**Background**
A supplier of teaching equipment sells driving platforms to universities. Students use them to write and test self-driving software. It needs a small self-driving research car that steers like a road car and carries its own computer and sensors. It will be used indoors on smooth, dry floors at 5 to 35 °C, often by beginners.

**Goals**
- Top speed 2.5 m/s; payload 3 kg on top.
- Turning radius at the middle of the rear axle no more than 1.0 m at walking pace.
- Laden, stop from top speed within 0.7 m of the command (tyre grip 0.6), and climb a 1 in 10 ramp.
- Run computer and sensors through a three-hour class, with one hour of driving.
- Give the laser scanner a clear level view all round, and the camera a clear view ahead.
- Charge with the batteries in place. Motion power can be cut while the computer stays on. The car brakes by itself within 1 s of losing its commands.

**Constraints**
- Fits a locker bay 600 mm long, 340 mm wide and 350 mm high. One person lifts it: no more than 8.5 kg without payload.
- Laden ground clearance at least 15 mm.
- A 200 N push from a shoe or table leg on nose or tail, up to 120 mm above the floor, leaves no lasting damage.
- It takes the supplier's stock units: a scanner 74 mm across and 38 mm high, with four M3 threads on a 40 mm square; a computer board 100 x 79 mm, with M3 holes at 86 x 58 mm, 12 V and 20 W; and a webcam with a 1/4-20 thread.
- 100 cars a year. Parts cost no more than €2,000 a car without the stock units, with all tooling paid back over the first year's cars.

## Design

**What stopping in 0.7 m asks of the drive**

I size everything at the limits: 8.5 kg of car and 3 kg of payload, so 11.5 kg or 113 N.

Braking settles how many wheels I drive, because the motor is the only brake. With a grip of 0.6, rear wheels alone hold at best half the weight: 0.6 x 9.81 / 2 = 2.9 m/s², which takes 1.06 m. Front wheels gain from the weight moving forward. With the mass centre about 120 mm up they still need 0.8 m. So all four wheels are driven.

Four hub motors would save the shafts, but each would have to give 0.85 Nm at 468 rpm and have its own controller. One sensored 36 mm motor gives 15.9 mNm/A, or 0.32 Nm at 20 A. A 13:54 spur pair and 13:37 bevels reduce it 11.8 to 1. After losses I count on 1.7 Nm rated and 3.4 Nm peak for all four wheels together.

- Braking: 3.4 / 0.051 = 67 N, or 5.8 m/s², so 0.54 m.
- Ramp: 11 N of slope and about 6 N of rolling drag, times 0.051 m, is 0.9 Nm against 1.7 Nm.

Wound for 1,800 rpm/V, such a motor could drive the car at 9 m/s. The controller caps it at 2.5 m/s, so the speed limit would rest on software alone. One wrong setting could send the car into someone's legs, so the motor is wound for 600 rpm/V: that ends at 9 / 3 = 3 m/s at 11.1 V, or 3.4 m/s on a full 12.6 V, with the same torque from a third of the current. Such a winding may have to be ordered specially.

The centre shaft joins both axles without a differential between them. At 20 degrees of lock the front wheels travel 1/cos 20, or 6 %, further than the rear ones, and the tyres scrub that off. I accept this on smooth floors. Each axle has its own bevel differential.

The centre shaft is a dogbone: its cross pins slide 1 mm each way in slotted cups, so the two gearboxes need not line up exactly. The half shafts have an 11 mm ball and pin in a slotted cup inside, and a pinned joint at the wheel end, which lies on the kingpin in front. If one axle has all the grip, each shaft sees 1.7 Nm, which is 52 MPa in its 5.5 mm neck. The half shafts and the slotted cups are steel, and the cups are hardened where pins slide in them. The centre shaft is aluminium.

**Two batteries between four wheels**

One battery for everything would let motor peaks pull down the computer's supply. I use two: 11.1 V, 15 Ah for the drive and 16.8 V when full, 14 Ah for the computer. On the deck they would stand too high. In boxes between the wheels their middle is 70 mm above the floor.

They also set the wheelbase. A 204 mm box and a 102 mm tyre make 306 mm, and 326 mm leaves 20 mm. I put 14 mm of it in front, because the inner front tyre's shoulder swings back by about 9 mm. That leaves only some 5 mm at full lock. The turning radius is 326 / tan 20 = 0.90 m.

The computer side draws 3.3 A, so 14 Ah last 4.2 hours. The drive battery allows a mean of 15 A for an hour. Rolling at top speed takes about 15 W at the wheels.

**Steering and springs**

A standard servo turns two bellcranks joined by a bar, with a tie rod to each knuckle. Turning laden front wheels at a standstill takes about 2 x 0.6 x 31 N x 0.022 m = 0.8 Nm. The servo stalls at 2 Nm but is rated at 0.7 Nm, so software should steer while rolling. At 26 degrees a lug on the inner knuckle meets its carrier and the servo saver gives.

Each corner has a lower arm, an upper link and a damper with a 7.3 N/mm spring. Through the arm's leverage, 44 to 72 mm, that makes 2.7 N/mm at the wheel. It carries 20 N at ride height. A laden front wheel carries 31 N and settles 4 mm, with 14 mm of bump travel to start from. In each hub one bearing stands on each side of the tyre's middle, so the two share the wheel's weight.

**A frame of two chords, and a body of folded sheet**

Half the weight, 75 mm in from the axle, bends the chassis by 4.2 Nm. Beside its opening under the motor, the 3 mm plate has 36 mm of width left. Alone it would see 76 MPa standing, and three times that over a bump. A brace from gearbox to gearbox, 60 mm above the plate, turns the bending into a push and pull of 70 N.

Four posts carry the lower deck. Slotted pillars carry the upper one, where the payload is tied down through slots along the edges. The computer sits in a raised housing with the scanner on top, the highest thing on the car. A payload taller than about 110 mm would stand in its view.

The body is aluminium sheet, 1.5 mm where it is folded and 1.9 mm in the flat pillars, all laser-cut. I estimate it at 1.9 kg; steel of the same gauge would weigh nearly three times as much and break the mass limit. A formed plastic shell would need a tool and still leave the payload without a support.

The tail needs help against the 200 N push. Its vent slots leave 100 mm of web: 100 x 1.52² / 6 x 193 MPa = 7.4 Nm. A push at the foot, 60 mm below the top slots, bends it for good at 123 N. So a ribbed bumper stands 0.5 mm behind the apron, over the tail's whole width, and leads the push into the gearbox. Its ribs form triangles on a foot as wide as the gearbox; ribs that all ran to one point would let a push on one side swing it. A smaller one backs the nose.

**What 100 cars a year allow**

There are 17 nylon shapes: gear cases, arms, carriers, cranks and others. Even at €3,000 a mould they would cost €510 a car in the first year, a quarter of the budget. I print them in PA12 powder and ream the bores that matter. Plates and brace are laser-cut, posts and shafts turned. Bevel gears, wheels, dampers and ball links are bought, since their tooling is already paid for elsewhere.

Hinge pins need running play: 0.04 mm over 43 mm and again over 20 mm lets a wheel toe by 0.17 degrees each way. Odometry has to live with that.

**Leads, building and service**

Each battery has its own fuse, switch, charge socket and plug size, so neither fits the other's lead. Leads pass the lower deck through edged windows and are tied down. Switches and sockets sit on the rear guard, which is wired on the bench and joins the car by one six-pole plug. Its leads have slack for drawing it back.

Building starts with the two gearboxes on the centre shaft, screwed to the plate. Motor, corners, steering and brace follow, then the wired lower deck, empty battery trays, upper deck, housing and guards. Batteries go in once all wiring is done. Wheels go on last, which keeps the ends of the battery covers open.

**Check against the brief**

- Speed 2.5 m/s: capped by software. The slow winding has little to spare on a low battery, so reaching it laden is to be tested. That takes 468 x 11.8 / 600 = 9.2 V plus the motor's losses, so the low-battery cut-off must lie above it.
- Payload 3 kg: met for springs (4 of 14 mm used) and frame (even without the brace, 228 of 276 MPa over a bump). The free deck between webcam and inertial sensor is only about 108 mm long, and the webcam's lead crosses it. The lead must move to the edge, and the buyer has yet to say whether 108 mm of length and 110 mm of height are enough.
- Turning radius: 0.90 m by geometry; how much the undivided centre shaft widens it is to be tested. Beyond 1.0 m it needs a centre differential.
- Stopping: 0.54 m calculated, which leaves 0.16 m / 2.5 m/s = 0.06 s from command to full braking. That delay must be worked out; to be tested.
- Ramp: met, 0.9 of 1.7 Nm. There is no holding brake, so the car can't be parked on it. A wheel chock must come with each car, but isn't in the parts list yet; a label beside the red switch says to stop the car before throwing it, and on a slope to chock a wheel first.
- Class: met for the computer, 4.2 hours; the hour of driving is to be tested.
- Views: met for both sensors, with the payload below about 110 mm.
- Charging in place and separate motion power: met. The red switch isolates the motor but doesn't brake. Thrown at top speed, it lets the laden car roll 36 J / 6 N = 6 m, so it must first make the controller brake.
- Lost commands: set to 0.5 s; to be tested.
- Size: met, about 521 x 302 x 315 mm over screw heads and wheel ends, and about 324 mm wide with the wheels at full lock.
- Mass: to be weighed. I aimed at 7 kg; my piece-by-piece estimate is 7.7 kg, still under the limit.
- Clearance: about 17 mm under the screw heads by calculation, before the tyres flatten; to be tested.
- 200 N push: missed at the nose; the rest is to be tested. The front bumper backs only the guard's foot, up to 46 mm above the floor. It ends 10 mm short of the foot's edges, where a strip some 14 mm wide bends at 14 x 1.52² / 6 x 193 MPa / 30 mm = 35 N, so it must grow wider and higher. The rear one backs the tail right to its edges: if its bar ended 15 mm short, a push on the very edge would bend the 30 mm apron over the bar's end at 30 x 1.52² / 6 x 193 MPa / 15 mm = 149 N. Such a push bends the 14 mm of bar beyond the outer rib with 200 N x 14 mm / 125 mm³ = 22 MPa, about half of what printed PA12 bears. It presses on that rib with 200 N x 102 / 70 = 0.29 kN; even with ends free to turn, the rib buckles only at π² x 1,700 MPa x 187 mm⁴ / (84 mm)² = 0.44 kN. It also pries at the bumper's two middle screws with 200 N x 74 mm / 23 mm = 0.64 kN, so their hold in the nylon is to be tested too.
- Stock units: met for mounting; their hole patterns are in the deck, housing and camera plate. The computer's 12 V and 20 W are open: the power board has no converter in the model yet.
- Cost: not costed. Printing, folded sheet and bought running gear serve it. The parts list must be priced before release.
- Use at 5 to 35 °C: not shown; how hot computer, controller and motor get in a class at 35 °C is to be measured.

design.py (build123d, millimetres) builds the pieces and their assembly, and ends with product, the parts list, where each made piece names the folder of its shop programs. Its other words: bodies: what moves as one, the first standing still; joins: how the copies of a body hold; joints: a tree, each at 0 in the pose drawn; stops: copies that meet at the end of a range; loops: pins that close a linkage; couples: gears, screws, belts and cables; rolls: how it runs on the floor; springs: their two ends; cables: drawn only; order: each copy with the way it comes from, and how far; show: about six seconds of the product at work; along: threaded on before the wire is fixed; carries: the load of its use; yearly: how many are made in a year; spec: the ratings, loads, sizes and flows of such a product; drives: what moves each axis; tools: tool points with their payload. Part 1 of 5:

FILE: design.py
"""Self-driving research car: a shaft-driven four-wheel-drive chassis under a two-deck sheet-metal body.

The nose points to -y and the car's left side to +x. The origin lies on the floor, midway between the axles.
"""

import math
from collections import namedtuple
from functools import cache

from build123d import *


# Running gear
WHEELBASE = 326
TYRE_D, TYRE_W = 102, 43
AXLE_Z = TYRE_D / 2
WHEEL_X = 126.5  # middle of the tyre
KINGPIN_X = 111
STEERING = 20  # servo angle each way; the road wheels turn 20 on average once their play is taken up
ARM_SWING = (-5, 11)  # 6 mm of droop and 14 of bump

# Sheet
SHEET, PILLAR_T, PLATE_T = 1.52, 1.9, 3.04  # stock gauges
BEND_R = 1.6
KNEE = BEND_R + SHEET  # outside radius of a bend
CLEAR = {2.5: 2.9, 3: 3.4, 4: 4.5}  # ISO 273 medium
CLINCH_HOLE, CLINCH_SHANK = {3: 4.22, 4: 5.41}, {3: 4.2, 4: 5.4}  # self-clinching nuts and standoffs
CSK_D, CSK_HEAD = 6.8, 6.72  # for ISO 10642 M3, just under flush
TAPPING_CSK_D, TAPPING_HOLE = 5.6, 3.2  # for ISO 14586 ST2.9

# Decks. Their corners are relieved between two flanges
DECK_HALF = 97
LOWER_Z, UPPER_Z = 128, 188
LOWER_FLANGE, UPPER_FLANGE, END_FLANGE = 16, 20, 14.5
NOSE_Y, TAIL_Y = -245, 272  # outer faces of the guards
LOWER_Y = (NOSE_Y + SHEET, TAIL_Y - SHEET)
UPPER_Y, UPPER_RAKE = (-178, 249), 5
SCREW_DROP = 9  # screw rows below a deck's top
ARCH_Y, ARCH_HALF, ARCH_RISE = -160, 40, 10
NOTCH_Y, NOTCH_PITCH, NOTCHES, NOTCH_W, NOTCH_DEPTH = -114, 53.5, 6, 5, 2.5
CORNER_GAP = 1
FRONT_PILLAR_LOW, FRONT_PILLAR_HIGH = (-233, -192), (-167, -126.5)
REAR_PILLAR_LOW, REAR_PILLAR_HIGH = (137, 178), (204, 240)
ARCH_BOLT_Y = FRONT_PILLAR_LOW[1]  # too near the arch for a press nut: it has a lock nut
GUARD_SCREW_X, GUARD_SCREW_Z = (-91.5, 0, 91.5), 119.7
FRONT_WINDOW, FRONT_WINDOW_Y, WINDOW_R = (124, 28), -162, 6
CABLE_WINDOW, CABLE_WINDOWS = (56, 40), [(-32, -22), (-52, 224), (52, 224)]  # in the lower deck
EDGING_T, EDGING_LIP = 1, 2.5
TIE_ROOM, TIE_W, TIE_T, TIE_SLOT = (15, 4.5), 3.6, 1, (2, 5)
MOTOR_TIE, SUPPLY_TIES = (-22, 44), [(-19, 96), (-19, 172)]  # on the lower deck, and under it
Coil = namedtuple("Coil", "middle r tie room")  # a lead's spare length on the lower deck: the angle at which it is tied down, and the room in that tie
COILS = [Coil((-30, -108), 36, 240, (5, 36)), Coil((54, -74), 32, 0, (5, 16))]
CABLE_HOLE, CABLE_HOLE_D = (0, 52), 30  # in the upper deck, under the housing

# Guards
GUARD_HALF, GUARD_CORNER = 98, 2
GUARD_BAND = (112.5, 127)  # the upright facet
BROW_ANGLE, BROW_L = 35, 29.5
APRON_ANGLE, APRON_L = 11, 86
APRON_SHOULDER, APRON_WAIST, APRON_FOOT = 28, (76, 55), 64
CLAW_W, CLAW_RUN = 7, (24, 51, 80)
CLAWS = [(39.5, 25.5, 19.5), (79, 59, 49.5)]  # x of a slot at its top, middle and foot
REAR_GUARD_Z = (78, 163)
REAR_APRON_ANGLE, REAR_APRON_L = 25, 30
LOUVRE_Z, LOUVRE_PITCH, LOUVRES, LOUVRE_H = 90, 5.3, 5, 3
LOUVRE_X = (40, 87)

CONSOLE_Z, CONSOLE_HALF, CONSOLE_L, CONSOLE_ANGLE, CONSOLE_RELIEF = 133, 57, 34, 15, (2, 3)
SWITCH_AT, SWITCH_CUTOUT, SWITCH_DEPTH, SWITCH_TAB_X = (38, 19), (30, 22), 16, 6
SWITCH_LABEL = (36, 22, 0.2)  # between the two switches
BLADE, RECEPTACLE = (0.8, 6.3, 8), (5, 9.5, 22)  # DIN 46244 tab, and its fully insulated receptacle, which clears the deck by 9 mm

# The charge sockets stand in the upright corners beside the console, at x and z
JACK_AT, JACK_D, JACK_DEPTH, JACK_TAIL_D, JACK_POLES = (86, 147), 8, 13, 6.5, 3  # 5.5 x 2.1 panel socket
JACK_BOOT, JACK_BOOT_DEPTH = (7.5, 17), 9  # heat-shrink over its solder lugs: diameter and length, and how far behind the panel it begins
CHARGE_AT, CHARGE_HOLES, CHARGE_FLANGE, CHARGE_DEPTH = (-78, 147), 25, (34, 14, 4.5), 13  # XT60 panel socket

# Plugs: width, length and height of the grip and of the tongue, and the pitch of the poles
Plug = namedtuple("Plug", "grip tongue pitch", defaults=[0])
XT60, XT30, MR60 = Plug((15.6, 14, 8.2), (13.4, 7, 6), 7.2), Plug((10.2, 9, 5.2), (8.4, 5, 3.6), 5), Plug((20.5, 14, 8.2), (18.4, 7, 6), 6.5)
JST_PH6, JST_PH4, SERVO_PLUG = Plug((13.8, 3, 4.5), (12.6, 5, 3.6)), Plug((9.8, 4, 5), (8.6, 4, 3.6)), Plug((8, 8, 2.6), (7.8, 6, 2.4), 2.54)
MICRO_USB, USB_B = Plug((10, 14, 6), (6.9, 5, 1.8)), Plug((14, 18, 12), (10.4, 9, 8))
HARNESS, JST_PH2 = Plug((33, 18, 21), (30, 11, 18), 10), Plug((5.8, 4, 4.5), (4.6, 4.5, 3.4))
HARNESS_AT, HARNESS_BODY, HARNESS_FLANGE, HARNESS_HOLES = (0, 222), (35, 23, 22), (39, 44), 36  # the console's socket in the lower deck, with two rows of three poles
HUB_BARREL, COMPUTER_BARREL, BARREL_PLUG = 3.5, 5.5, (8, 16, 9.5)  # the grip's diameter and length, and the barrel's length

# Side boxes
BOX_Y, BOX_HALF = 4, 102
BOX_IN, BOX_OUT = DECK_HALF, 146
BOX_Z, BOX_TOP = 25.5, 127
BOX_FOOT = (110, 88)  # x and y of the screws between its floor and the chassis plate
BOX_LIP, BOX_BACK, BOX_WALL_OUT = 11, 48, 139
BOX_TAB, BOX_TAB_SCREW = 18, 10
BOX_SCREW_Y = tuple(BOX_Y + s * (BOX_HALF + BOX_TAB_SCREW) for s in (-1, 1))
COVER_PLAY, COVER_END_PLAY = 0.2, 0.4
COVER_HALF = BOX_HALF - SHEET - COVER_END_PLAY
COVER_FOOT_X, COVER_FOOT_L = (116, 136), 9  # its two feet stand on the tray's floor
COVER_FACE = BOX_OUT - SHEET - COVER_PLAY
COVER_SCREWS = [(115, 118), (129.5, 96.5)]  # x, z
COVER_WINDOW = (-65, 65, 21, 15)  # y, z, width, height
COVER_VENT_CORNER, COVER_VENTS, COVER_VENT_W = (97, 42), (24, 14.5, 5), 2.5
LIP_HOLE_Y, LIP_HOLE_Z, LIP_HOLE_D = 84, 33, 2
PAD, PAD_Y = (30, 30, 8), (-68, 68)  # foam under a battery
STRAP_W, STRAP_T, STRAP_Y = 20, 1, (-32, 32)
PACK = (37, 180, 70)  # both batteries
LINER = (1.5, 194, 46)  # foam between a battery and the tray's back wall
PACK_X, PACK_Z = BOX_IN + 2 * SHEET + LINER[0], SHEET + PAD[2]  # inner face of a battery, and its underside in the tray
PACK_SOCKET, PACK_SOCKET_L = (PACK[0] / 2, 72, PACK[2] + 5), 16  # the middle of its mouth
END_STOP, END_STOP_X, END_STOP_R, END_PAD_T = (36, PACK[2], 4.5), 120.5, 3, 4  # a nylon plate and its foam take the whole end of a battery
END_POCKET = (9, 3.4)  # in that plate, over the lower cover screw's nut and tip
GAUGE, GAUGE_SOCKET, GAUGE_SOCKET_X = (3, 28, 20), (7.4, 8, 5.6), 122  # the gauge's own short lead ends in a socket on top of the battery
PACK_PLUG = (XT30, XT60)  # neither battery fits the other's lead
FUSE_Y, FUSE_HOLDER, FUSE_TAB = -18, (11, 30, 26), (8, 2.5)  # on the deck's flange inside each box
LEAD_GAP_Y, LEAD_GAP_L = -56, 24  # where the leads pass under that flange

# Housing and sensors
HOUSING_HALF, HOUSING_Y, HOUSING_H, HOUSING_FOOT = 54.5, (9, 217), 89, 70
HOUSING_SCREWS = [(s * 63, y) for s in (1, -1) for y in (21, 205)]
VENT_INSET, VENT_BANDS = 6.5, [(0, 8), (17, 28), (42, 55)]  # slanted at 45 degrees across the upper front corner
TAIL_VENT = 23
LIDAR_Y, LIDAR_D, LIDAR_BASE_H, LIDAR_H = 48, 74, 20, 38
LIDAR_SCREWS = [(s * 20, LIDAR_Y + t * 20) for s in (1, -1) for t in (1, -1)]
CAMERA_PLATE, CAMERA_PLATE_Y = (64, 46), -151
CAMERA_SCREWS = [(s * 27, CAMERA_PLATE_Y + t * 17) for s in (1, -1) for t in (1, -1)]
TRIPOD_Y, TRIPOD_D = -148, 6.35  # 1/4-20 UNC
WEBCAM, WEBCAM_LIFT = (92, 24, 28), 2
WEBCAM_PIVOT, WEBCAM_FACE, WEBCAM_FACE_HALF = (-173, 204.5), -187, 31  # tilt axis y, z; glass y
WEBCAM_BEZEL, WEBCAM_WING, GRILLE, GRILLE_PITCH = 1, (28, 4, 15), (8, 9), 2.2  # a wing: x and depth at its root, depth at its tip
WEBCAM_TILT = 20
CLIP_HALF, CLIP_Y, CLIP_LIP, CLIP_HINGE_D = 20, (-179, -125), (22, 4), 12
IMU_SIZE, IMU_HOLES, IMU_LIFT = 33, 26, 6
TAG, TAG_FLAG = (4.6, 6, 7), (13, 0.6)  # a cable's marker: bore, outside and length

# Electronics
CONTROLLER, CONTROLLER_AT, CONTROLLER_HOLES = (70, 75, 20), (25, 152), (58, 85)
HUB, HUB_AT, HUB_HOLES = (45, 100, 30), (30, 22), (30, 110)
UNIT_EAR = (10, 2)  # length and thickness, at both ends of controller and hub
BOARD, BOARD_AT, BOARD_HOLES, BOARD_T, BOARD_CORNER, BOARD_LIFT = (64, 90), (-55, 150), (56, 82), 1.6, 3, 8
COMPUTER, COMPUTER_AT, COMPUTER_HOLES, COMPUTER_LIFT = (100, 79), (0, 150), (86, 58), 8
HUB_PORTS, HUB_PORT_Z, HUB_UPLINK_Y, HUB_SUPPLY = (11, 33), (12.5, 21), -11, (-8, 10)
CONTROLLER_PORTS, CONTROLLER_PORT_Z, CONTROLLER_SUPPLY_X = {MR60: -19, JST_PH6: 1, SERVO_PLUG: 14, MICRO_USB: 25}, 11, 11
COMPUTER_PORTS, COMPUTER_PORT_Z, COMPUTER_SUPPLY = (-15, 4), (6, 14.5), (-31.5, 7)
BOARD_PLUGS = {"battery": (2.5, 39), "gauge": (-14, 39), "computer": (-4, -39), "hub": (17, -39)}  # pin 1 of each

# Chassis plate and posts
PLATE_Z = BOX_Z  # its top
PLATE_WAIST, PLATE_SHOULDER, PLATE_NECK, PLATE_NOSE_HALF, PLATE_END = 50, 75, 138, 17.5, 191
PLATE_VENT, PLATE_VENT_Y = (64, 70), 32  # under the motor
PLATE_EAR, PLATE_EAR_Y = 118, (78, 100)  # under the side boxes
BOX_FEET = [(s * BOX_FOOT[0], BOX_Y + t * BOX_FOOT[1]) for s in (1, -1) for t in (-1, 1)]
SETTING = 0.8  # each way: the slots for the motor mount and the side boxes
POSTS = [(s * 66, t * 88) for s in (1, -1) for t in (1, -1)]
POST_D, POST_L = 9.525, LOWER_Z - SHEET - PLATE_Z
TAP_DEPTH = 9

# Gear case, about the middle of its differential, with the pinion toward +y
CASE_HALF, CASE_END, CASE_TOP, CASE_FOOT = 23, 27, 27, PLATE_Z - AXLE_Z
CASE_SCREWS = [(s * 18.5, t * 20) for s in (1, -1) for t in (1, -1)]  # x, z
CASE_FEET = [(s * 11, t * 22) for t in (1, -1) for s in (1, -1)]  # x, y; the tower's screws stand over them
CASE_WALL = 5  # under a screw head
CASE_PEG = (18.5, 13, 3)  # x, z and diameter of the two pegs that locate the cover
PLATE_CASE_SCREWS = [(x, t * WHEELBASE / 2 + y) for t in (-1, 1) for x, y in CASE_FEET]
PILOT_D, PILOT_DEPTH = 2.3, 11  # for ST2.9 screws in nylon
SNOUT_D, PINION_BEARINGS = 22, (25.5, 38)
SMALL_BEARING, LARGE_BEARING = (8, 16, 5), (10, 19, 5)  # 688 and 6800
SMALL_RING, LARGE_RING = 10.6, 12.9  # outside of their inner rings
SMALL_SHOULDER, LARGE_SHOULDER, SEAT_LIP = 10.4, 12.5, 13.5
SPACER_D, SPACER_BORE, SPACER_LAND = 12.7, 8.1, 0.6  # between two inner rings; the housing's bore keeps it near the axis
DIFF_BEARING = 14
BUMPER_HALF, BUMPER_Z, BUMPER_GAP, BUMPER_SCREWS = (14, 54), (-22, -5), 1, (-17.5, -9.5)  # half widths at its root and behind the guard; z of its screws
REAR_BUMPER_BAR, REAR_BUMPER_Z, REAR_BUMPER_GAP = (DECK_HALF, 6), (3, 26), 0.5  # half width and thickness of the bar behind the rear guard's apron, and its two edges
REAR_BUMPER_ROOT = (CASE_HALF, 10)  # half width and thickness
REAR_BUMPER_RIB, REAR_BUMPER_RIBS = 4, [(20, 0), (20, DECK_HALF - 3)]  # x of a rib at the root and at the bar; they form triangles, so a push on one side can't swing the bar

# Gears
BEVEL_M, BEVEL_PINION, BEVEL_RING, BEVEL_FACE = 1.25, 13, 37, 6.5
DIFF_M, SIDE_TEETH, PLANET_TEETH, DIFF_FACE = 1, 16, 10, 3.3
BEVEL_PRESSURE, BEVEL_ADDENDUM, BEVEL_DEDENDUM, BEVEL_BACKLASH = 22.5, 0.8, 1.1, 0.1
SPUR_M, PINION_TEETH, SPUR_TEETH, SPUR_SHIFT, SPUR_BACKLASH = 0.8, 13, 54, 0.3, 0.08
SPUR_W, SPUR_SCREWS, SPUR_SCREW_R, PINION_HUB = 8, 3, 10.5, 6
CUP_D, CUP_BORE, CUP_HALF, CUP_BACK = 31, 21, 9, 13
CUP_SCREWS, CUP_SCREW_R, CUP_SCREW_HEAD, CUP_THREAD = 4, 13, 5.6, 7
GASKET_T = 0.5
SIDE_SHIM, PLANET_SHIM = (6, 12, 0.2), (3, 6, 0.3)  # DIN 988, behind all four gears of a differential
PLANET_SEAT, PLANET_SEAT_HALF, PLANET_SEAT_R = 10.6, 3.3, 3.5  # the flats in the cup on which the planets' shims lie
OUTPUT_D, OUTPUT_END, OUTPUT_THREAD = 6, 5.3, 6
GEAR_FLATS, FLAT_PLAY = 4.85, 0.1  # across a side gear's socket, and off that across the outdrive's milled flats
OUTPUT_FLAT, FLAT_END = (GEAR_FLATS - FLAT_PLAY) / 2, CUP_HALF + 0.1
SEAL_POCKET = (8.4, 2)  # for an O-ring 6 x 1.5
CROSS_PIN_D = 3
PRESS, SLIP, RUN = 0.02, 0.02, 0.05  # off a hole for a dowel; on a reamed socket; off a shaft that runs
SEAT_FIT, NYLON_FIT = 0.008, 0.06  # m5, on a shaft under a 6800; off a seat in nylon
JOURNAL_D = SMALL_BEARING[0] - 0.01  # g6: a shaft slides through its two 688s by hand
END_PLAY = 0.2  # between a pinned hub and its bearing

DRIVE_CUP_Z = (PINION_BEARINGS[1] + SMALL_BEARING[2], 44, 56, 69)  # nose, hub, cup, mouth
DRIVE_CUP_D, DRIVE_HUB_D, DRIVE_CUP_SLOT, FLANGE_D, FLANGE_T = 13, 16, 3.1, 28, 4
PINION_END, PINION_FLAT, CUP_SCREW_Z = 55, 3.2, 48
CENTRE_JOINT, SHAFT_FLOAT, SHAFT_PIN_L = 64, 1, 12
CUP_SLOT_Z = CENTRE_JOINT - CROSS_PIN_D / 2 - SHAFT_FLOAT
SHAFT_D, SHAFT_HALF = 7.938, WHEELBASE / 2 - CENTRE_JOINT
DOGBONE_BALL, DOGBONE_TIP, DOGBONE_NECK, DOGBONE_TAPER = 7.9, 3, 6, (9, 13)
SPUR_Y = WHEELBASE / 2 - DRIVE_CUP_Z[2] - SPUR_W
MOTOR_X = -SPUR_M * (PINION_TEETH + SPUR_TEETH) / 2
MOTOR_D, MOTOR_L, MOTOR_Y, MOTOR_SHAFT_D, MOTOR_SHAFT_L = 36, 70, 83, 5, 24
MOTOR_BOSS, MOTOR_HOLES = 13, 25  # 540-size motor face
MOUNT_T, MOUNT_HALF, MOUNT_FEET, MOUNT_SINK = 8, 19, 24, (6, 3.2)
HOOD_X, HOOD_Y, HOOD_WALL = (-37.5, 14), (-5.5, 12.5), 2  # the gear guard, from the spur gear's front face
HOOD_FEET = [(-30.5, 0), (-30.5, 8.5)]

# Half shafts
INNER_JOINT_X = 30
SHAFT_BALL, SHAFT_NECK, NECK_FILLET, BALL_TIP = 11, 5.5, 1.5, 4.4
JOINT_CUP_D, JOINT_CUP_BORE = 14, 11.2
BARREL_D, BARREL_L = 5, 9
NEEDLE_L = 13.8  # both pins are DIN 5402 needle rollers
JOINT_PIN_D, JOINT_SLOT, BALL_SLOT, BALL_SLOT_END = 2.5, 2.6, 2.8, 3.8
DRIVE_PIN_D, DRIVE_SLOT, CUP_CORNER = 3.5, 3.6, 0.6
OUTDRIVE_X = (19.2, 23, 26, 35)  # shoulder, floor of the cup, end of the slots, mouth
HALF_SHAFT_L = KINGPIN_X - INNER_JOINT_X

# Wheel end, outward from the kingpin
AXLE_MOUTH, AXLE_FLOOR, AXLE_BACK, AXLE_END = -3.5, 5.7, 7.5, 35
HUB_BEARINGS = (8.3, 16.3)
HEX_AF, HEX_X, HEX_PIN_X, HEX_END = 17, (22.5, 29), 25.7, 40
HEX_THREAD, HEX_RUNOUT = 12, 2  # M12 x 1
HEX_SOCKET, HEX_HOLE = AXLE_END + 1, 6.4
NUT_T = 6.5
WHEEL_WASHER = (13, 18, 1)
NUT_CHAMFER = ((HEX_AF / 2 - 0.3, NUT_T), (HEX_AF / 2 + 1.6, NUT_T - 1.1))
RIM_IN, RIM_BED, RIM_FLANGE, RIM_HALF, RIM_LIP = 38.2, 40.2, 42.3, 21, 1.5
RIM_WEB, RIM_HUB_D, RIM_RECESS_D, RIM_HUB_TOP, RIM_SOCKET = 3, 27.5, 24.5, 19.5, 6
RIM_RIB = (36.5, 9.5, 11.5)  # inside the barrel: its radius, and its two faces
RIM_PADS, RIM_PAD, RIM_PAD_DEPTH = (15, 45, 195, 225), (5, 12, 2), 2  # two pairs of flat pads between the spokes, under the lip
RIM_SEAT, DRAFT = KINGPIN_X + HEX_X[1] - WHEEL_X, 0.7
SPOKES, SPOKE_W = 12, (3.2, 2.2)  # width at hub and rim
SPOKE_BACK = [(RIM_HUB_D / 2, RIM_SEAT - RIM_SOCKET), (RIM_IN, RIM_HALF - 8)]
TYRE_WALL, TYRE_SHOULDER, TYRE_BEAD = 2.6, 6.5, 2.8
TREAD_PITCHES, TREAD_DEPTH, TREAD_W = 20, 1.1, 1.6
TREAD_ARC = ((14, 3), (-1, 9), (-11, 17.5))  # one groove of the V, along the tread and across it
FRONT_PHASE = 90
REAR_PHASE = FRONT_PHASE + 2 * 360 / BEVEL_RING

# Suspension, x and z from the middle of the axle
ARM_IN, ARM_OUT, ARM_Z = 29, 101, -16
ARM_T, ARM_HALF, ARM_EAR, EYE_R = 8, 21.7, 16, 4.5
LINK_IN, LINK_OUT, LINK_Z, LINK_T = 34, 98, 29, 6
EYE_W, EYE_BORE, EYE_CHAMFER, FORK_GAP, FORK_W = 8, 4, 0.5, 8.6, 14.6
FORK_BOLT = (EYE_BORE, 15, 5)  # shoulder diameter and length, M3 thread length. Its nut is drawn to 0.5 N m against the shoulder, which is longer than the fork is wide, so the nylon is never squeezed
NUT_TRAP, NUT_COLLAR_D = (5.7, 2), 8.6  # across the flats, and deep: it keeps a fork's lock nut from turning
PRINT_PLAY, PIVOT_HOLE, INSERT_D = 0.3, 3.3, 4
INNER_PIN, OUTER_PIN = (4, 2 * CASE_END, 3.2), (3, 2 * ARM_EAR, 2.3)  # reamed bore, grip, DIN 6799 groove
PIN_PLAY, PIN_HOLD = 0.04, 0.07  # off that bore: the ground pin, and the holes in which it is tight
CLIP_T, CLIP_GROOVE, PIN_TAIL = 0.6, 0.7, 1.4
HUB_HALF, HUB_BACK, HUB_EAR = 10, (-18, -12), (15.3, 19.7)
BOSS_D, BELL_D = 22, 16.5
SHOULDER_SCREW, SHOULDER_PLAY = (4, 5, 5), 0.03  # shoulder diameter (f9, in reamed holes) and length, M3 thread length
DAMPER_Y, DAMPER_FOOT, DAMPER_L, DAMPER_LEAN = -21, (78, -6), 72, 40
DAMPER_HEAD = (DAMPER_FOOT[0] - DAMPER_L * math.sin(math.radians(DAMPER_LEAN)), DAMPER_FOOT[1] + DAMPER_L * math.cos(math.radians(DAMPER_LEAN)))
SPRING_SEAT, SPRING_L, SPRING_FREE, SPRING_D, SPRING_WIRE, SPRING_COILS = 15, 39, 43.5, 18.5, 2, 5
DAMPER_D, SPIGOT_TOP, BUMP_RING, PISTON = 13.8, 18, 1.5, (38, 41)
TOWER_T = 4

# Steering
TRACK_ARM, TRACK_ARM_T = (-8, 26), 6  # the ball, from the kingpin
STEERING_STOP, STOP_LUG = 26, 6  # the inner wheel's angle at which the lug on its arm lies flat on the caster block's flank, and the lug's depth
BALL_H, BALL_D, ROD_END_L, ROD_END_THREAD = 9, 6, 16, 9
BALL_Z = TRACK_ARM_T / 2 + BALL_H / 2
CRANK_X, CRANK_Y, CRANK_ARM, CRANK_SIDE_ARM = 20, 62, 25, 22
BAR_BALL_X, BAR_W, BAR_T, BAR_Z = 30, 9, 4.76, BALL_Z + BALL_H / 2
CRANK_Z = (BAR_Z + BAR_T + 0.2, BAR_Z + BAR_T + 4.8)  # its arms
CRANK_BORE, CRANK_PLAY, CRANK_D, CRANK_FOOT, CRANK_POST_D = 8, 0.06, 13, 6, 11.112
BRACE_Z, BRACE_HALF = CASE_TOP + TOWER_T, 8
SERVO, SERVO_HOLES, SERVO_OFFSET, SERVO_FLANGE = (20, 40, 38), (10, 48), 10, (27, 2.5, 55)  # standard-size servo
SERVO_LINK_L, HORN_T = 50, 4
SERVO_Y = -WHEELBASE / 2 + CRANK_Y + SERVO_LINK_L  # its output
SERVO_Z = AXLE_Z + CRANK_Z[1] - 5 - SERVO[2]  # its underside
SERVO_RELIEF = (6, 4, (2, 6))  # where its lead leaves, at the output's end: width, length, and from what height to what
SERVO_PLAY, SERVO_POST, SERVO_WALL = 0.6, 9, 3
SERVO_MOUNT_FEET = [(0, SERVO_HOLES[1] / 2), (8.5, -SERVO_HOLES[1] / 2)]
SERVO_FEET = [(CRANK_X + x, SERVO_Y + SERVO_OFFSET + y) for x, y in SERVO_MOUNT_FEET]
MOTOR_FEET = [(MOTOR_X + s * MOUNT_FEET / 2, MOTOR_Y + MOUNT_T / 2) for s in (1, -1)]
CRANK_POSTS = [(s * CRANK_X, -WHEELBASE / 2 + CRANK_Y) for s in (1, -1)]
TAPPING_FEET = PLATE_CASE_SCREWS + SERVO_FEET + [(x, SPUR_Y + y) for x, y in HOOD_FEET]
PLATE_HOLES = [(POSTS + CRANK_POSTS, CSK_D, CLEAR[3]), (TAPPING_FEET, TAPPING_CSK_D, TAPPING_HOLE)]  # places, countersink, hole

X, Y, Z = Vector(1, 0, 0), Vector(0, 1, 0), Vector(0, 0, 1)
CUT = Mode.SUBTRACT
BASE = (Align.CENTER, Align.CENTER, Align.MIN)


# Features that many pieces share

def facing(point, direction):
    """The place at a point whose z points along the direction."""
    return Location(Plane(origin=Vector(point), z_dir=Vector(direction)))


def axis_of(place, way=Z):
    return (place * Pos(way)).position - place.position


def side_plane(x):
    """Sketch plane across x, drawn in y and z."""
    return Plane.YZ.offset(x)


def end_plane(y):
    """Sketch plane across y, drawn in x and z; its normal points to -y."""
    return Plane.XZ.offset(-y)


def grid(size, middle=(0, 0)):
    """The four corners of a rectangular hole pattern."""
    return [(middle[0] + s * size[0] / 2, middle[1] + t * size[1] / 2) for s in (1, -1) for t in (1, -1)]


def block(x, y, z, mode=Mode.ADD):
    with Locations((sum(x) / 2, sum(y) / 2, sum(z) / 2)):
        Box(abs(x[1] - x[0]), abs(y[1] - y[0]), abs(z[1] - z[0]), mode=mode)


def boss(start, direction, d, length, mode=Mode.ADD):
    with Locations(facing(start, direction)):
        Cylinder(d / 2, length, align=BASE, mode=mode)


def bore(start, direction, d, length):
    boss(start, direction, d, length, CUT)


def bores(starts, direction, d, length):
    with Locations([facing(start, direction) for start in starts]):
        Cylinder(d / 2, length, align=BASE, mode=CUT)


def countersink(start, direction, d, hole):
    with Locations(facing(start, direction)):
        Cone(d / 2, hole / 2, (d - hole) / 2, align=BASE, mode=CUT)


def tapped(start, direction, d, depth, pitch):
    """A blind thread, and its core hole three pitches deeper, ending in the drill's point."""
    core = (d - pitch) / 2
    hole = outline(Plane.XZ, [(0, 0), (d / 2, 0), (d / 2, depth), (core, depth), (core, depth + 3 * pitch), (0, depth + 3 * pitch + 0.6 * core)])
    add(facing(start, direction) * revolve(hole, Axis.Z, mode=Mode.PRIVATE), mode=CUT)


def outline(plane, corners):
    """A polygon; a corner with a third number is rounded to that radius."""
    with BuildSketch() as sketch:
        with BuildLine():
            Polyline([c[:2] for c in corners], close=True)
        make_face()
        for c in corners:
            if len(c) > 2:
                fillet(sketch.vertices().sort_by_distance((*c[:2], 0))[0], c[2])
    return plane * sketch.sketch


def pad(plane, corners, amount, direction=None, mode=Mode.ADD):
    extrude(outline(plane, corners), amount, dir=direction or plane.z_dir, mode=mode)


def turn(corners, mode=Mode.ADD):
    """Revolves a half section of (radius, z) about z."""
    revolve(outline(Plane.XZ, corners), Axis.Z, mode=mode)


def mirrored(half):
    """A whole outline from its half at positive x."""
    return half + [(-c[0], *c[1:]) for c in reversed(half)]


def fold(start, end, leg, other_leg):
    """A right-angle bend along the outer corner from start to end, between legs that leave it in these directions."""
    start, end = Vector(start), Vector(end)
    plane = Plane(origin=start + (leg + other_leg) * KNEE, x_dir=-leg, z_dir=leg.cross(other_leg))
    with BuildSketch(plane) as ring:
        Circle(KNEE)
        Circle(BEND_R, mode=CUT)
        Rectangle(KNEE, KNEE, align=(Align.MIN, Align.MIN), mode=Mode.INTERSECT)
    extrude(ring.sketch, (end - start).length, dir=(end - start).normalized())


def folded_strip(plane, corners):
    """The section of a sheet with open bends, whose outer face runs through the corners, turning clockwise."""
    points = [Vector(*c) for c in corners]
    ways = [(b - a).normalized() for a, b in zip(points, points[1:])]
    inward = [Vector(w.Y, -w.X) for w in ways]
    shifts = [inward[0], *((a + b) / (1 + a.dot(b)) for a, b in zip(inward, inward[1:])), inward[-1]]
    inner = [p + s * SHEET for p, s in zip(points, shifts)]

    def face(line, radius):
        return [(p.X, p.Y, radius) if 0 < k < len(line) - 1 else (p.X, p.Y) for k, p in enumerate(line)]

    return outline(plane, face(points, KNEE) + face(inner, BEND_R)[::-1])


def polar(length, degrees):
    return length * math.cos(math.radians(degrees)), length * math.sin(math.radians(degrees))


def hexagon(af, middle=(0, 0)):
    return [(middle[0] + x, middle[1] + y) for x, y in (polar(af / math.sqrt(3), 60 * k) for k in range(6))]


def keyed(size, grow=0):
    """The section of a plug that goes in one way only: two of its corners are cut off."""
    w, h, corner = size[0] / 2 + grow, size[2] / 2 + grow, size[2] / 4
    return [(-w, -h), (w - corner, -h), (w, corner - h), (w, h - corner), (w - corner, h), (-w, h)]


def socket(place, kind):
    """Opens the socket for a plug that stands at this place."""
    extrude(place * outline(end_plane(0), keyed(kind.tongue)), kind.tongue[1] + 0.5, dir=axis_of(place, Y), mode=CUT)


# Body: 5052 sheet. Each piece has z = 0 on the deck or floor that it starts from.

def make_upper_deck():
    front, rear = UPPER_Y
    flat = DECK_HALF - KNEE
    start = front + KNEE + CORNER_GAP
    notches = [NOTCH_Y + k * NOTCH_PITCH for k in range(NOTCHES)]
    with BuildPart() as deck:
        block((-flat, flat), (front + KNEE, rear), (-SHEET, 0))
        for s in (1, -1):
            fold((s * DECK_HALF, start, 0), (s * DECK_HALF, rear, 0), -s * X, -Z)
            pad(side_plane(s * DECK_HALF), [(start, -KNEE), (rear, -KNEE), (rear - UPPER_RAKE, -UPPER_FLANGE), (front + SHEET + 0.5, -UPPER_FLANGE), (front + SHEET + 0.5, -KNEE - CORNER_GAP), (start, -KNEE - CORNER_GAP)], SHEET, -s * X)
        edge = flat - CORNER_GAP
        fold((-edge, front, 0), (edge, front, 0), Y, -Z)
        pad(end_plane(front), mirrored([(edge, -KNEE), (edge, -KNEE - CORNER_GAP), (DECK_HALF - 0.3, -KNEE - CORNER_GAP), (DECK_HALF - 0.3, -UPPER_FLANGE)]), SHEET, Y)
        # Cable-tie slots through the bends, and notches under them
        with Locations([(s * (DECK_HALF - KNEE / 2), y, z) for s in (1, -1) for y in notches for z in (-KNEE / 2, NOTCH_DEPTH - UPPER_FLANGE - KNEE / 2)]):
            Box(KNEE, NOTCH_W, KNEE, mode=CUT)
        bores([(-DECK_HALF, y, -SCREW_DROP) for y in FRONT_PILLAR_HIGH + REAR_PILLAR_HIGH], X, CLINCH_HOLE[4], 2 * DECK_HALF)
        with Locations(*HOUSING_SCREWS, *CAMERA_SCREWS, *grid(COMPUTER_HOLES, COMPUTER_AT), *grid((IMU_HOLES, IMU_HOLES))):
            Hole(CLINCH_HOLE[3] / 2)
        with Locations(CABLE_HOLE):
            Hole(CABLE_HOLE_D / 2)
        with Locations((0, TRIPOD_Y)):
            Hole(7.5)  # passes the tripod screw's head
    return deck.part


def coil_tie_place(c):
    return Pos(*c.middle) * Rot(0, 0, c.tie) * Pos(c.r, 0)


def harness_screws():
    return [(HARNESS_AT[0], HARNESS_AT[1] + s * HARNESS_HOLES / 2) for s in (1, -1)]


def make_lower_deck():
    front, rear = LOWER_Y
    flat = DECK_HALF - KNEE
    start, end = front + KNEE + CORNER_GAP, rear - KNEE - CORNER_GAP
    with BuildPart() as deck:
        block((-flat, flat), (front + KNEE, rear - KNEE), (-SHEET, 0))
        for s in (1, -1):
            fold((s * DECK_HALF, start, 0), (s * DECK_HALF, end, 0), -s * X, -Z)
            with BuildSketch(side_plane(s * DECK_HALF)) as flange:
                with BuildLine():
                    arch = ThreePointArc((ARCH_Y - ARCH_HALF, -LOWER_FLANGE), (ARCH_Y, ARCH_RISE - LOWER_FLANGE), (ARCH_Y + ARCH_HALF, -LOWER_FLANGE))
                    Polyline(arch @ 1, (end, -LOWER_FLANGE), (end, -KNEE), (start, -KNEE), (start, -LOWER_FLANGE), arch @ 0)
                make_face()
                with Locations([(y, -SCREW_DROP) for y in FRONT_PILLAR_LOW + REAR_PILLAR_LOW + BOX_SCREW_Y if y != ARCH_BOLT_Y]):
                    Circle(CLINCH_HOLE[4] / 2, mode=CUT)
                with Locations((ARCH_BOLT_Y, -SCREW_DROP)):
                    Circle(CLEAR[4] / 2 + 2.5)  # a lug where the arch comes near
                    Circle(CLEAR[4] / 2, mode=CUT)
            extrude(amount=SHEET, dir=-s * X)
            bore((s * DECK_HALF, BOX_Y + s * FUSE_Y, -SCREW_DROP), -s * X, CLINCH_HOLE[3], SHEET)
        edge = flat - CORNER_GAP
        for y, inward in ((front, Y), (rear, -Y)):
            fold((-edge, y, 0), (edge, y, 0), inward, -Z)
            pad(end_plane(y), mirrored([(edge, -KNEE), (edge, -KNEE - CORNER_GAP), (DECK_HALF, -KNEE - CORNER_GAP), (DECK_HALF, -END_FLANGE)]), SHEET, inward)
            for x in GUARD_SCREW_X:
                bore((x, y, GUARD_SCREW_Z - LOWER_Z), inward, CLINCH_HOLE[3], SHEET)
        with BuildSketch():
            with Locations((0, FRONT_WINDOW_Y)):
                RectangleRounded(*FRONT_WINDOW, WINDOW_R)
            with Locations(CABLE_WINDOWS):
                RectangleRounded(*CABLE_WINDOW, WINDOW_R)
            with Locations([(x + s * (TIE_ROOM[0] + TIE_SLOT[0]) / 2, y) for x, y in (MOTOR_TIE, *SUPPLY_TIES) for s in (1, -1)]):
                RectangleRounded(*TIE_SLOT, 0.5)
            with Locations([coil_tie_place(c) * Pos(s * (c.room[0] + TIE_SLOT[0]) / 2, 0) for c in COILS for s in (1, -1)]):
                RectangleRounded(*TIE_SLOT, 0.5)
            with Locations(HARNESS_AT):
                RectangleRounded(HARNESS_BODY[0] + 0.6, HARNESS_BODY[1] + 0.6, 0.8)
        extrude(amount=-SHEET, mode=CUT)
        with Locations(POSTS):
            Hole(CLEAR[3] / 2)
        with Locations(*grid(BOARD_HOLES, BOARD_AT), *grid(CONTROLLER_HOLES, CONTROLLER_AT), *grid(HUB_HOLES, HUB_AT), *harness_screws()):
            Hole(CLINCH_HOLE[3] / 2)
    return deck.part


def pillar_holes(low, high):
    with Locations(*[(y, -SCREW_DROP) for y in low], *[(y, UPPER_Z - LOWER_Z - SCREW_DROP) for y in high]):
        Circle(CLEAR[4] / 2, mode=CUT)


def make_front_pillar():
    """Lies flat: x along the car, y up from the lower deck."""
    top, low = UPPER_Z - LOWER_Z, -LOWER_FLANGE
    with BuildPart() as pillar:
        with BuildSketch() as sketch:
            with BuildLine():
                back = ThreePointArc((LOWER_Y[0] + 0.5, -2), (-214, 31.5), (UPPER_Y[0], top))
                throat = ThreePointArc((-138, top - UPPER_FLANGE), (-164, 23.5), (-178, -2))
                Polyline(back @ 1, (-117, top), (-117, top - UPPER_FLANGE), throat @ 0)
                Polyline(throat @ 1, (-179, -8.3), (ARCH_Y - ARCH_HALF, low), (LOWER_Y[0] + 0.8, low), back @ 0)
            make_face()
            with BuildLine():
                upper = ThreePointArc((-220, 0), (-192, 28), (-150, 43.8))
                lower = ThreePointArc((-149.7, 42.6), (-182, 26), (-202.5, 0))
                Line(upper @ 1, lower @ 0)
                Line(lower @ 1, upper @ 0)
            make_face(mode=CUT)
            pillar_holes(FRONT_PILLAR_LOW, FRONT_PILLAR_HIGH)
        extrude(sketch.sketch, PILLAR_T, dir=Z)
    return pillar.part


def make_rear_pillar():
    """Lies flat: x along the car, y up from the lower deck."""
    top, low = UPPER_Z - LOWER_Z, -LOWER_FLANGE
    with BuildPart() as pillar:
        with BuildSketch() as sketch:
            with BuildLine():
                back = ThreePointArc((128, 0), (155, 33), (190, top))
                throat = ThreePointArc((229, top - UPPER_FLANGE), (205, 23), (194, 0))
                Polyline(back @ 1, (UPPER_Y[1], top), (UPPER_Y[1] - UPPER_RAKE, top - UPPER_FLANGE), throat @ 0)
                Polyline(throat @ 1, (193, low), (128, low), back @ 0)
            make_face()
            with BuildLine():
                upper = ThreePointArc((152.5, 1), (179, 29), (218, 44.8))
                lower = ThreePointArc((218.3, 43.6), (186, 26), (168, 1))
                Line(upper @ 1, lower @ 0)
                Line(lower @ 1, upper @ 0)
            make_face(mode=CUT)
            pillar_holes(REAR_PILLAR_LOW, REAR_PILLAR_HIGH)
        extrude(sketch.sketch, PILLAR_T, dir=Z)
    return pillar.part


def round_free_corners(guard):
    """The two top and the two bottom corners of a guard."""
    corners = [e for e in guard.edges().filter_by(GeomType.LINE).sort_by(Axis.Z) if abs(e.length - SHEET) < 0.01]
    fillet(corners[:2] + corners[-2:], GUARD_CORNER)


def make_front_guard():
    """y = 0 is the outer face of the upright facet."""
    low, high = (z - LOWER_Z for z in GUARD_BAND)
    (drop, tuck), (rise, lean) = polar(APRON_L, APRON_ANGLE), polar(BROW_L, BROW_ANGLE)
    apron = Plane(origin=(0, 0, low), x_dir=X, z_dir=(0, drop, tuck))  # its y runs down the apron
    with BuildPart() as guard:
        extrude(folded_strip(side_plane(0), [(tuck, low - drop), (0, low), (0, high), (lean, high + rise)]), GUARD_HALF, both=True)
        with BuildSketch(apron):
            with Locations((0, (CLAW_RUN[0] + CLAW_RUN[2]) / 2)):
                SlotCenterToCenter(CLAW_RUN[2] - CLAW_RUN[0], CLAW_W, rotation=90)
            for s in (1, -1):
                for claw in CLAWS:
                    SlotArc(Edge.make_three_point_arc(*[(s * x, run) for x, run in zip(claw, CLAW_RUN)]), CLAW_W)
                with BuildLine():
                    waist = ThreePointArc((s * GUARD_HALF, APRON_SHOULDER), (s * APRON_WAIST[0], APRON_WAIST[1]), (s * APRON_FOOT, APRON_L))
                    Polyline(waist @ 1, (s * GUARD_HALF, APRON_L), waist @ 0)
                make_face()
        extrude(amount=2 * SHEET, both=True, mode=CUT)
        round_free_corners(guard)
        for x in GUARD_SCREW_X:
            bore((x, 0, GUARD_SCREW_Z - LOWER_Z), Y, CLEAR[3], SHEET)
    return guard.part


def console_plane(y=0, z=0):
    """The console's outer face, with y up it from its bend; the guard stands at y and z."""
    return Plane(origin=(0, y, z + CONSOLE_Z - LOWER_Z), x_dir=-X, z_dir=(0, *polar(1, CONSOLE_ANGLE)))


def charge_screws():
    return [(CHARGE_AT[0] + s * CHARGE_HOLES / 2, CHARGE_AT[1]) for s in (1, -1)]


def make_rear_guard():
    """y = 0 is its outer face."""
    low, high = (z - LOWER_Z for z in REAR_GUARD_Z)
    (drop, tuck), (rise, lean) = polar(REAR_APRON_L, REAR_APRON_ANGLE), polar(CONSOLE_L, CONSOLE_ANGLE)
    bend, gap = CONSOLE_Z - LOWER_Z, CONSOLE_HALF + CONSOLE_RELIEF[0]
    root = bend - CONSOLE_RELIEF[1]
    with BuildPart() as guard:
        extrude(folded_strip(side_plane(0), [(0, high), (0, low), (-tuck, low - drop)]), DECK_HALF, both=True)
        round_free_corners(guard)
        block((-gap, gap), (-SHEET, 0), (root, high), CUT)
        extrude(folded_strip(side_plane(0), [(-lean, bend + rise), (0, bend), (0, root)]), CONSOLE_HALF, both=True)
        with BuildSketch(end_plane(0)):
            for s in (1, -1):
                with Locations([(s * sum(LOUVRE_X) / 2, LOUVRE_Z - LOWER_Z + k * LOUVRE_PITCH) for k in range(LOUVRES)]):
                    SlotOverall(LOUVRE_X[1] - LOUVRE_X[0], LOUVRE_H)
            with Locations((0, -LOWER_Z)):
                with Locations(*[(x, GUARD_SCREW_Z) for x in GUARD_SCREW_X], *charge_screws()):
                    Circle(CLEAR[3] / 2)
                with Locations(JACK_AT):
                    Circle((JACK_D + PRINT_PLAY) / 2)
                with Locations(CHARGE_AT):
                    Rectangle(XT60.grip[0] + 0.6, XT60.grip[2] + 0.6)
        extrude(amount=SHEET, mode=CUT)
        with BuildSketch(console_plane()):
            with Locations([(s * SWITCH_AT[0], SWITCH_AT[1]) for s in (1, -1)]):
                Rectangle(*SWITCH_CUTOUT)
        extrude(amount=-SHEET, mode=CUT)
    return guard.part


def make_battery_tray():
    """x as on the left side; y = 0 in its middle, z = 0 under its floor. Turned round, it serves on the right."""
    back, height = BOX_IN + SHEET, BOX_TOP - BOX_Z - 0.5
    flat, side = BOX_HALF - KNEE, BOX_HALF - KNEE - CORNER_GAP
    wall_in, tab_low = BOX_IN + KNEE, LOWER_Z - LOWER_FLANGE - BOX_Z
    root = back + KNEE + CORNER_GAP
    with BuildPart() as tray:
        block((back + KNEE, BOX_OUT - KNEE), (-flat, flat), (0, SHEET))
        fold((BOX_OUT, -side, 0), (BOX_OUT, side, 0), -X, Z)
        pad(side_plane(BOX_OUT), mirrored([(side, KNEE), (side, BOX_LIP, 2)]), SHEET, -X)
        fold((back, -side, 0), (back, side, 0), X, Z)
        pad(side_plane(back), mirrored([(side, KNEE), (side, BOX_BACK, 4)]), SHEET, X)
        with BuildSketch(side_plane(back)):
            with Locations([(y, PACK_Z - STRAP_T / 2 + 0.5) for y in STRAP_Y]):
                RectangleRounded(STRAP_W + 3, 3, 1)
        extrude(amount=SHEET, mode=CUT)
        for s in (1, -1):
            y = s * BOX_HALF
            fold((root, y, 0), (BOX_WALL_OUT, y, 0), -s * Y, Z)
            pad(end_plane(y), [(root, KNEE), (BOX_WALL_OUT, KNEE), (BOX_WALL_OUT, height, 3), (wall_in, height), (wall_in, tab_low - CORNER_GAP), (back, tab_low - CORNER_GAP), (back, KNEE + CORNER_GAP), (root, KNEE + CORNER_GAP)], SHEET, -s * Y)
            # The tab that is screwed to the lower deck
            corner = y - s * SHEET
            fold((BOX_IN, corner, tab_low), (BOX_IN, corner, height), X, s * Y)
            pad(side_plane(BOX_IN), [(corner + s * KNEE, tab_low), (y + s * BOX_TAB, tab_low, 2), (y + s * BOX_TAB, height, 2), (corner + s * KNEE, height)], SHEET, X)
            bore((BOX_IN, y + s * BOX_TAB_SCREW, LOWER_Z - SCREW_DROP - BOX_Z), X, CLEAR[4], SHEET)
            for x, z in COVER_SCREWS:
                bore((x, y, z - BOX_Z), -s * Y, CLEAR[4], SHEET)
            bore((BOX_FOOT[0], s * BOX_FOOT[1], 0), Z, CLINCH_HOLE[3], SHEET)
            bore((BOX_OUT, s * LIP_HOLE_Y, LIP_HOLE_Z - BOX_Z), -X, LIP_HOLE_D, SHEET)
    return tray.part


@cache
def make_left_cover():
    """In the tray's coordinates."""
    face, half = COVER_FACE, COVER_HALF
    low, top = SHEET + KNEE + CORNER_GAP, BOX_TOP - BOX_Z
    flat = half - KNEE
    with BuildPart() as cover:
        block((face - SHEET, face), (-flat, flat), (low, top - KNEE))
        edge = flat - CORNER_GAP
        fold((face, -edge, top), (face, edge, top), -X, -Z)
        shelf = face - KNEE - CORNER_GAP
        pad(Plane.XY.offset(top), [(face - KNEE, -edge), (face - KNEE, edge), (shelf, edge), (shelf, half - 0.3), (BOX_IN + 2, half - 0.3), (BOX_IN + 2, 0.3 - half), (shelf, 0.3 - half), (shelf, -edge)], SHEET, -Z)
        for s in (1, -1):
            high = top - KNEE - CORNER_GAP
            fold((face, s * half, low), (face, s * half, high), -X, -s * Y)
            pad(end_plane(s * half), [(face - KNEE, low), (face - KNEE, high), (shelf, high), (shelf, top - SHEET - 0.4), (BOX_IN + 9, top - SHEET - 0.4, 2), (BOX_IN + 9, low, 2)], SHEET, -s * Y)
            for x, z in COVER_SCREWS:
                bore((x, s * half, z - BOX_Z), -s * Y, CLINCH_HOLE[4], SHEET)
            # The foot
            (near, far), heel, toe = COVER_FOOT_X, s * (half - KNEE), s * (half - COVER_FOOT_L)
            block(COVER_FOOT_X, (s * (half - SHEET), s * half), (SHEET + KNEE, low))
            fold((near, s * half, SHEET), (far, s * half, SHEET), -s * Y, Z)
            pad(Plane.XY.offset(SHEET), [(near, heel), (far, heel), (far, toe, 1), (near, toe, 1)], SHEET)
        with BuildSketch(side_plane(face)):
            with Locations((COVER_WINDOW[0] - BOX_Y, COVER_WINDOW[1] - BOX_Z)):
                RectangleRounded(*COVER_WINDOW[2:], 0.8)
            for leg in COVER_VENTS:
                with Locations((COVER_VENT_CORNER[0] - BOX_Y - leg / 2, COVER_VENT_CORNER[1] - BOX_Z + leg / 2)):
                    SlotOverall(leg * math.sqrt(2), COVER_VENT_W, rotation=45)
        extrude(amount=-SHEET, mode=CUT)
    return cover.part


def make_right_cover():
    with BuildPart() as cover:
        add(mirror(make_left_cover(), Plane.YZ, mode=Mode.PRIVATE))
    return cover.part

def make_housing():
    front, rear = HOUSING_Y
    inner = HOUSING_HALF - SHEET
    with BuildPart() as housing:
        block((KNEE - HOUSING_HALF, HOUSING_HALF - KNEE), HOUSING_Y, (HOUSING_H - SHEET, HOUSING_H))
        for s in (1, -1):
            fold((s * HOUSING_HALF, front, HOUSING_H), (s * HOUSING_HALF, rear, HOUSING_H), -s * X, -Z)
            block((s * inner, s * HOUSING_HALF), HOUSING_Y, (KNEE, HOUSING_H - KNEE))
            fold((s * inner, front, 0), (s * inner, rear, 0), s * X, Z)
            pad(Plane.XY, [(s * (inner + KNEE), front), (s * HOUSING_FOOT, front, 3), (s * HOUSING_FOOT, rear, 3), (s * (inner + KNEE), rear)], SHEET)
        y, z = front + VENT_INSET, HOUSING_H - VENT_INSET
        vents = [[*([(y, z - near, 0.8), (y + near, z, 0.8)] if near else [(y, z, 0.8)]), (y + far, z, 0.8), (y, z - far, 0.8)] for near, far in VENT_BANDS]
        y, z = rear - VENT_INSET, VENT_INSET + SHEET
        for vent in [*vents, [(y, z, 0.8), (y, z + TAIL_VENT + 2, 0.8), (y - TAIL_VENT - 2, z, 0.8)]]:
            pad(side_plane(-HOUSING_HALF), vent, 2 * HOUSING_HALF, mode=CUT)
        with Locations(*HOUSING_SCREWS, *LIDAR_SCREWS):
            Hole(CLEAR[3] / 2)
    return housing.part


def make_camera_plate():
    with BuildPart() as plate:
        with BuildSketch():
            RectangleRounded(*CAMERA_PLATE, 4)
            with Locations([(x, y - CAMERA_PLATE_Y) for x, y in CAMERA_SCREWS]):
                Circle(CLEAR[3] / 2, mode=CUT)
            with Locations((0, TRIPOD_Y - CAMERA_PLATE_Y)):
                Circle(3.4, mode=CUT)
        extrude(amount=PILLAR_T)
    return plate.part


# Wheels, bought glued: about z, which points outward; z = 0 is the middle of the tyre

def make_rim():
    back, lip, (_, (_, waist)) = RIM_SEAT - RIM_SOCKET, RIM_HALF - RIM_LIP, SPOKE_BACK
    hub, recess, slope = RIM_HUB_D / 2, RIM_RECESS_D / 2, math.tan(math.radians(DRAFT))
    with BuildPart() as rim:
        with BuildSketch(Plane.XY.offset(back)):
            with PolarLocations(0, SPOKES):
                Polygon((hub - 1, -SPOKE_W[0] / 2), (RIM_IN + 1, -SPOKE_W[1] / 2), (RIM_IN + 1, SPOKE_W[1] / 2), (hub - 1, SPOKE_W[0] / 2), align=None)
        extrude(amount=RIM_HALF - back, taper=DRAFT)
        turn([(0, back), *SPOKE_BACK, (RIM_BED, waist), (RIM_BED, RIM_HALF - 0.5), (0, RIM_HUB_TOP - 1.5)], Mode.INTERSECT)
        web, hole = RIM_SEAT + RIM_WEB, HEX_THREAD / 2 + 0.15
        turn([(hole, back), (hub, back), (hub - slope * (RIM_HUB_TOP - back), RIM_HUB_TOP), (recess, RIM_HUB_TOP), (recess - 0.1, web), (hole, web)])
        flange = [(RIM_BED, lip), (RIM_FLANGE, lip), (RIM_FLANGE, RIM_HALF), (RIM_IN + 1, RIM_HALF)]
        turn([*flange, (RIM_IN + slope * (RIM_HALF - 1 - waist), RIM_HALF - 1), (RIM_IN, waist), (RIM_IN + slope * (RIM_HALF - 1 + waist), 1 - RIM_HALF), *[(r, -z) for r, z in reversed(flange)]])
        turn([(RIM_RIB[0], RIM_RIB[1]), (RIM_BED, RIM_RIB[1]), (RIM_BED, RIM_RIB[2]), (RIM_RIB[0], RIM_RIB[2])])
        with Locations([Rot(0, 0, angle) * Pos(RIM_IN - 1, 0, RIM_HALF - RIM_PAD_DEPTH - RIM_PAD[2]) for angle in RIM_PADS]):
            Box(*RIM_PAD, align=BASE)
        with BuildSketch(Plane.XY.offset(back)):
            RegularPolygon((HEX_AF + 0.25) / 2, 6, major_radius=False)  # 17 mm wheel hexagon
        extrude(amount=RIM_SOCKET, taper=DRAFT, mode=CUT)
        bores([(*polar((HEX_AF / 2 + hub) / 2, 30 + 60 * k), back) for k in range(6)], Z, 2.2, RIM_SOCKET)  # cored out beside the flats
    return rim.part


def tyre_section(depth=0):
    """The outside of the tyre, or the face that lies so deep under it."""
    r, half, corner = TYRE_D / 2 - depth, TYRE_W / 2 - depth, TYRE_SHOULDER - depth
    return [(RIM_BED, -half), (r, -half, corner), (r, half, corner), (RIM_BED, half)]


@cache
def make_tyre():
    lip, r, (hook, shoulder) = RIM_HALF - RIM_LIP, TYRE_D / 2, TREAD_ARC[-1]
    with BuildPart() as skin:
        turn(tyre_section(-1))
        turn(tyre_section(TREAD_DEPTH), CUT)
    with BuildPart() as grooves:  # one pitch of the V tread
        with BuildSketch(side_plane(r + 2)):
            for s in (1, -1):
                SlotArc(Edge.make_three_point_arc(*[(y, s * z) for y, z in TREAD_ARC]), TREAD_W)
                with Locations((hook, s * (shoulder + 2))):  # it hooks over the shoulder
                    Rectangle(TREAD_W + 0.2, 5)
        extrude(amount=-7)
        with Locations(Rot(0, 0, math.degrees(hook / r) - 180 / TREAD_PITCHES)):  # a notch between two hooks
            with Locations([(r - 1, 0, s * (shoulder + 1)) for s in (1, -1)]):
                Box(5, TREAD_W + 0.2, 3)
        add(skin.part, mode=Mode.INTERSECT)
    with BuildPart() as tyre:
        turn(tyre_section())
        half = [(RIM_BED, lip - TYRE_BEAD), (RIM_FLANGE + 0.2, lip - TYRE_BEAD), (RIM_FLANGE + 2.4, TYRE_W / 2 - TYRE_WALL), (r - TYRE_WALL, TYRE_W / 2 - TYRE_WALL, 3.6)]
        turn(half + [(c[0], -c[1], *c[2:]) for c in reversed(half)], CUT)
        for s in (1, -1):
            bore((0, 0, s * lip), s * Z, 2 * RIM_FLANGE + 0.2, 3)
        turn([(r - TREAD_DEPTH, -TREAD_W / 2), (r + 1, -TREAD_W / 2), (r + 1, TREAD_W / 2), (r - TREAD_DEPTH, TREAD_W / 2)], CUT)
        with PolarLocations(0, TREAD_PITCHES):
            add(grooves.part, mode=CUT)
    return tyre.part


def make_tyre_insert():
    half = RIM_HALF - RIM_LIP - TYRE_BEAD - 0.5
    with BuildPart() as insert:
        turn([(RIM_BED, -half), (TYRE_D / 2 - TYRE_WALL, -half, 2), (TYRE_D / 2 - TYRE_WALL, half, 2), (RIM_BED, half)])
    return insert.part


# Sensors, bought

def make_lidar_base():
    r = LIDAR_D / 2
    with BuildPart() as base:
        turn([(0, 0), (r, 0, 1), (r - 0.5, LIDAR_BASE_H, 0.8), (0, LIDAR_BASE_H)])
        bore((0, 0, 8), Z, 20, LIDAR_BASE_H)
        bore((0, 0, 8), Z, 26, 5)
        boss((0, 2 - r, 6.5), -Y, 8, 5)  # strain relief
        for x, y in LIDAR_SCREWS:
            bore((x, y - LIDAR_Y, 0), Z, 3, 6)
    return base.part


def make_lidar_head():
    r, low = LIDAR_D / 2 - 1, LIDAR_BASE_H + 0.6
    with BuildPart() as head:
        turn([(0, 8.05), (12.95, 8.05), (12.95, 12.95), (9.95, 12.95), (9.95, low), (r, low, 0.5), (r - 2, LIDAR_H, 10), (0, LIDAR_H)])
        for x, d in ((-12, 7), (12, 10)):
            bore((x, r - 8, low + 6.5), Y, d, 10)  # laser and receiver
    return head.part


def webcam_front(half, high):
    """Level above and below, and bowed at both ends."""
    with BuildSketch() as front:
        Circle(half)
        Rectangle(2 * half, high, mode=Mode.INTERSECT)
    return front.sketch


def make_webcam_head():
    """The tilt axis lies at the origin."""
    (width, depth, high), (root, near, far) = WEBCAM, WEBCAM_WING
    face, low, half = WEBCAM_FACE - WEBCAM_PIVOT[0], WEBCAM_LIFT, width / 2
    middle, top = low + high / 2, low + high
    front = end_plane(face) * Pos(0, middle)
    with BuildPart() as head:
        pad(Plane.XY.offset(low), mirrored([(root, face + near), (half + 2, face + far + 1, 2), (half - 9, face + depth, 5)]), high)
        pad(end_plane(face), mirrored([(root - 2, low + 0.5), (half, low + 1.5, 4), (half + 1, middle), (half, top - 2.5, 4), (root - 2, top - 1)]), depth, Y, Mode.INTERSECT)
        extrude(front * webcam_front(WEBCAM_FACE_HALF, high), depth - 1, dir=Y)
        extrude(front * webcam_front(WEBCAM_FACE_HALF - WEBCAM_BEZEL, high - 2 * WEBCAM_BEZEL), 1, dir=Y, mode=CUT)
        bore((0, face, middle), Y, 12, 3)
        bore((0, face, middle), Y, 6, 5)  # lens
        for s in (1, -1):  # microphone grilles
            a, b = Vector(s * root, face + near, middle), Vector(s * (half + 2), face + far + 1, middle)
            with Locations(Plane(origin=a + (b - a) * 0.52, x_dir=b - a, z_dir=(b - a).cross(s * Z))):
                with GridLocations(GRILLE_PITCH - 0.2, GRILLE_PITCH + 0.2, *GRILLE):
                    Cylinder(0.5, 1.6, mode=CUT)
        boss((-8, 0, 0), X, 6, 16)  # friction hinge
        boss((-14, 0, 0), X, 3, 28)
    return head.part


def make_webcam_glass():
    with BuildPart() as glass:
        with BuildSketch():
            add(webcam_front(WEBCAM_FACE_HALF - WEBCAM_BEZEL, WEBCAM[2] - 2 * WEBCAM_BEZEL))
            Circle(9, mode=CUT)
        extrude(amount=1)
    return glass.part
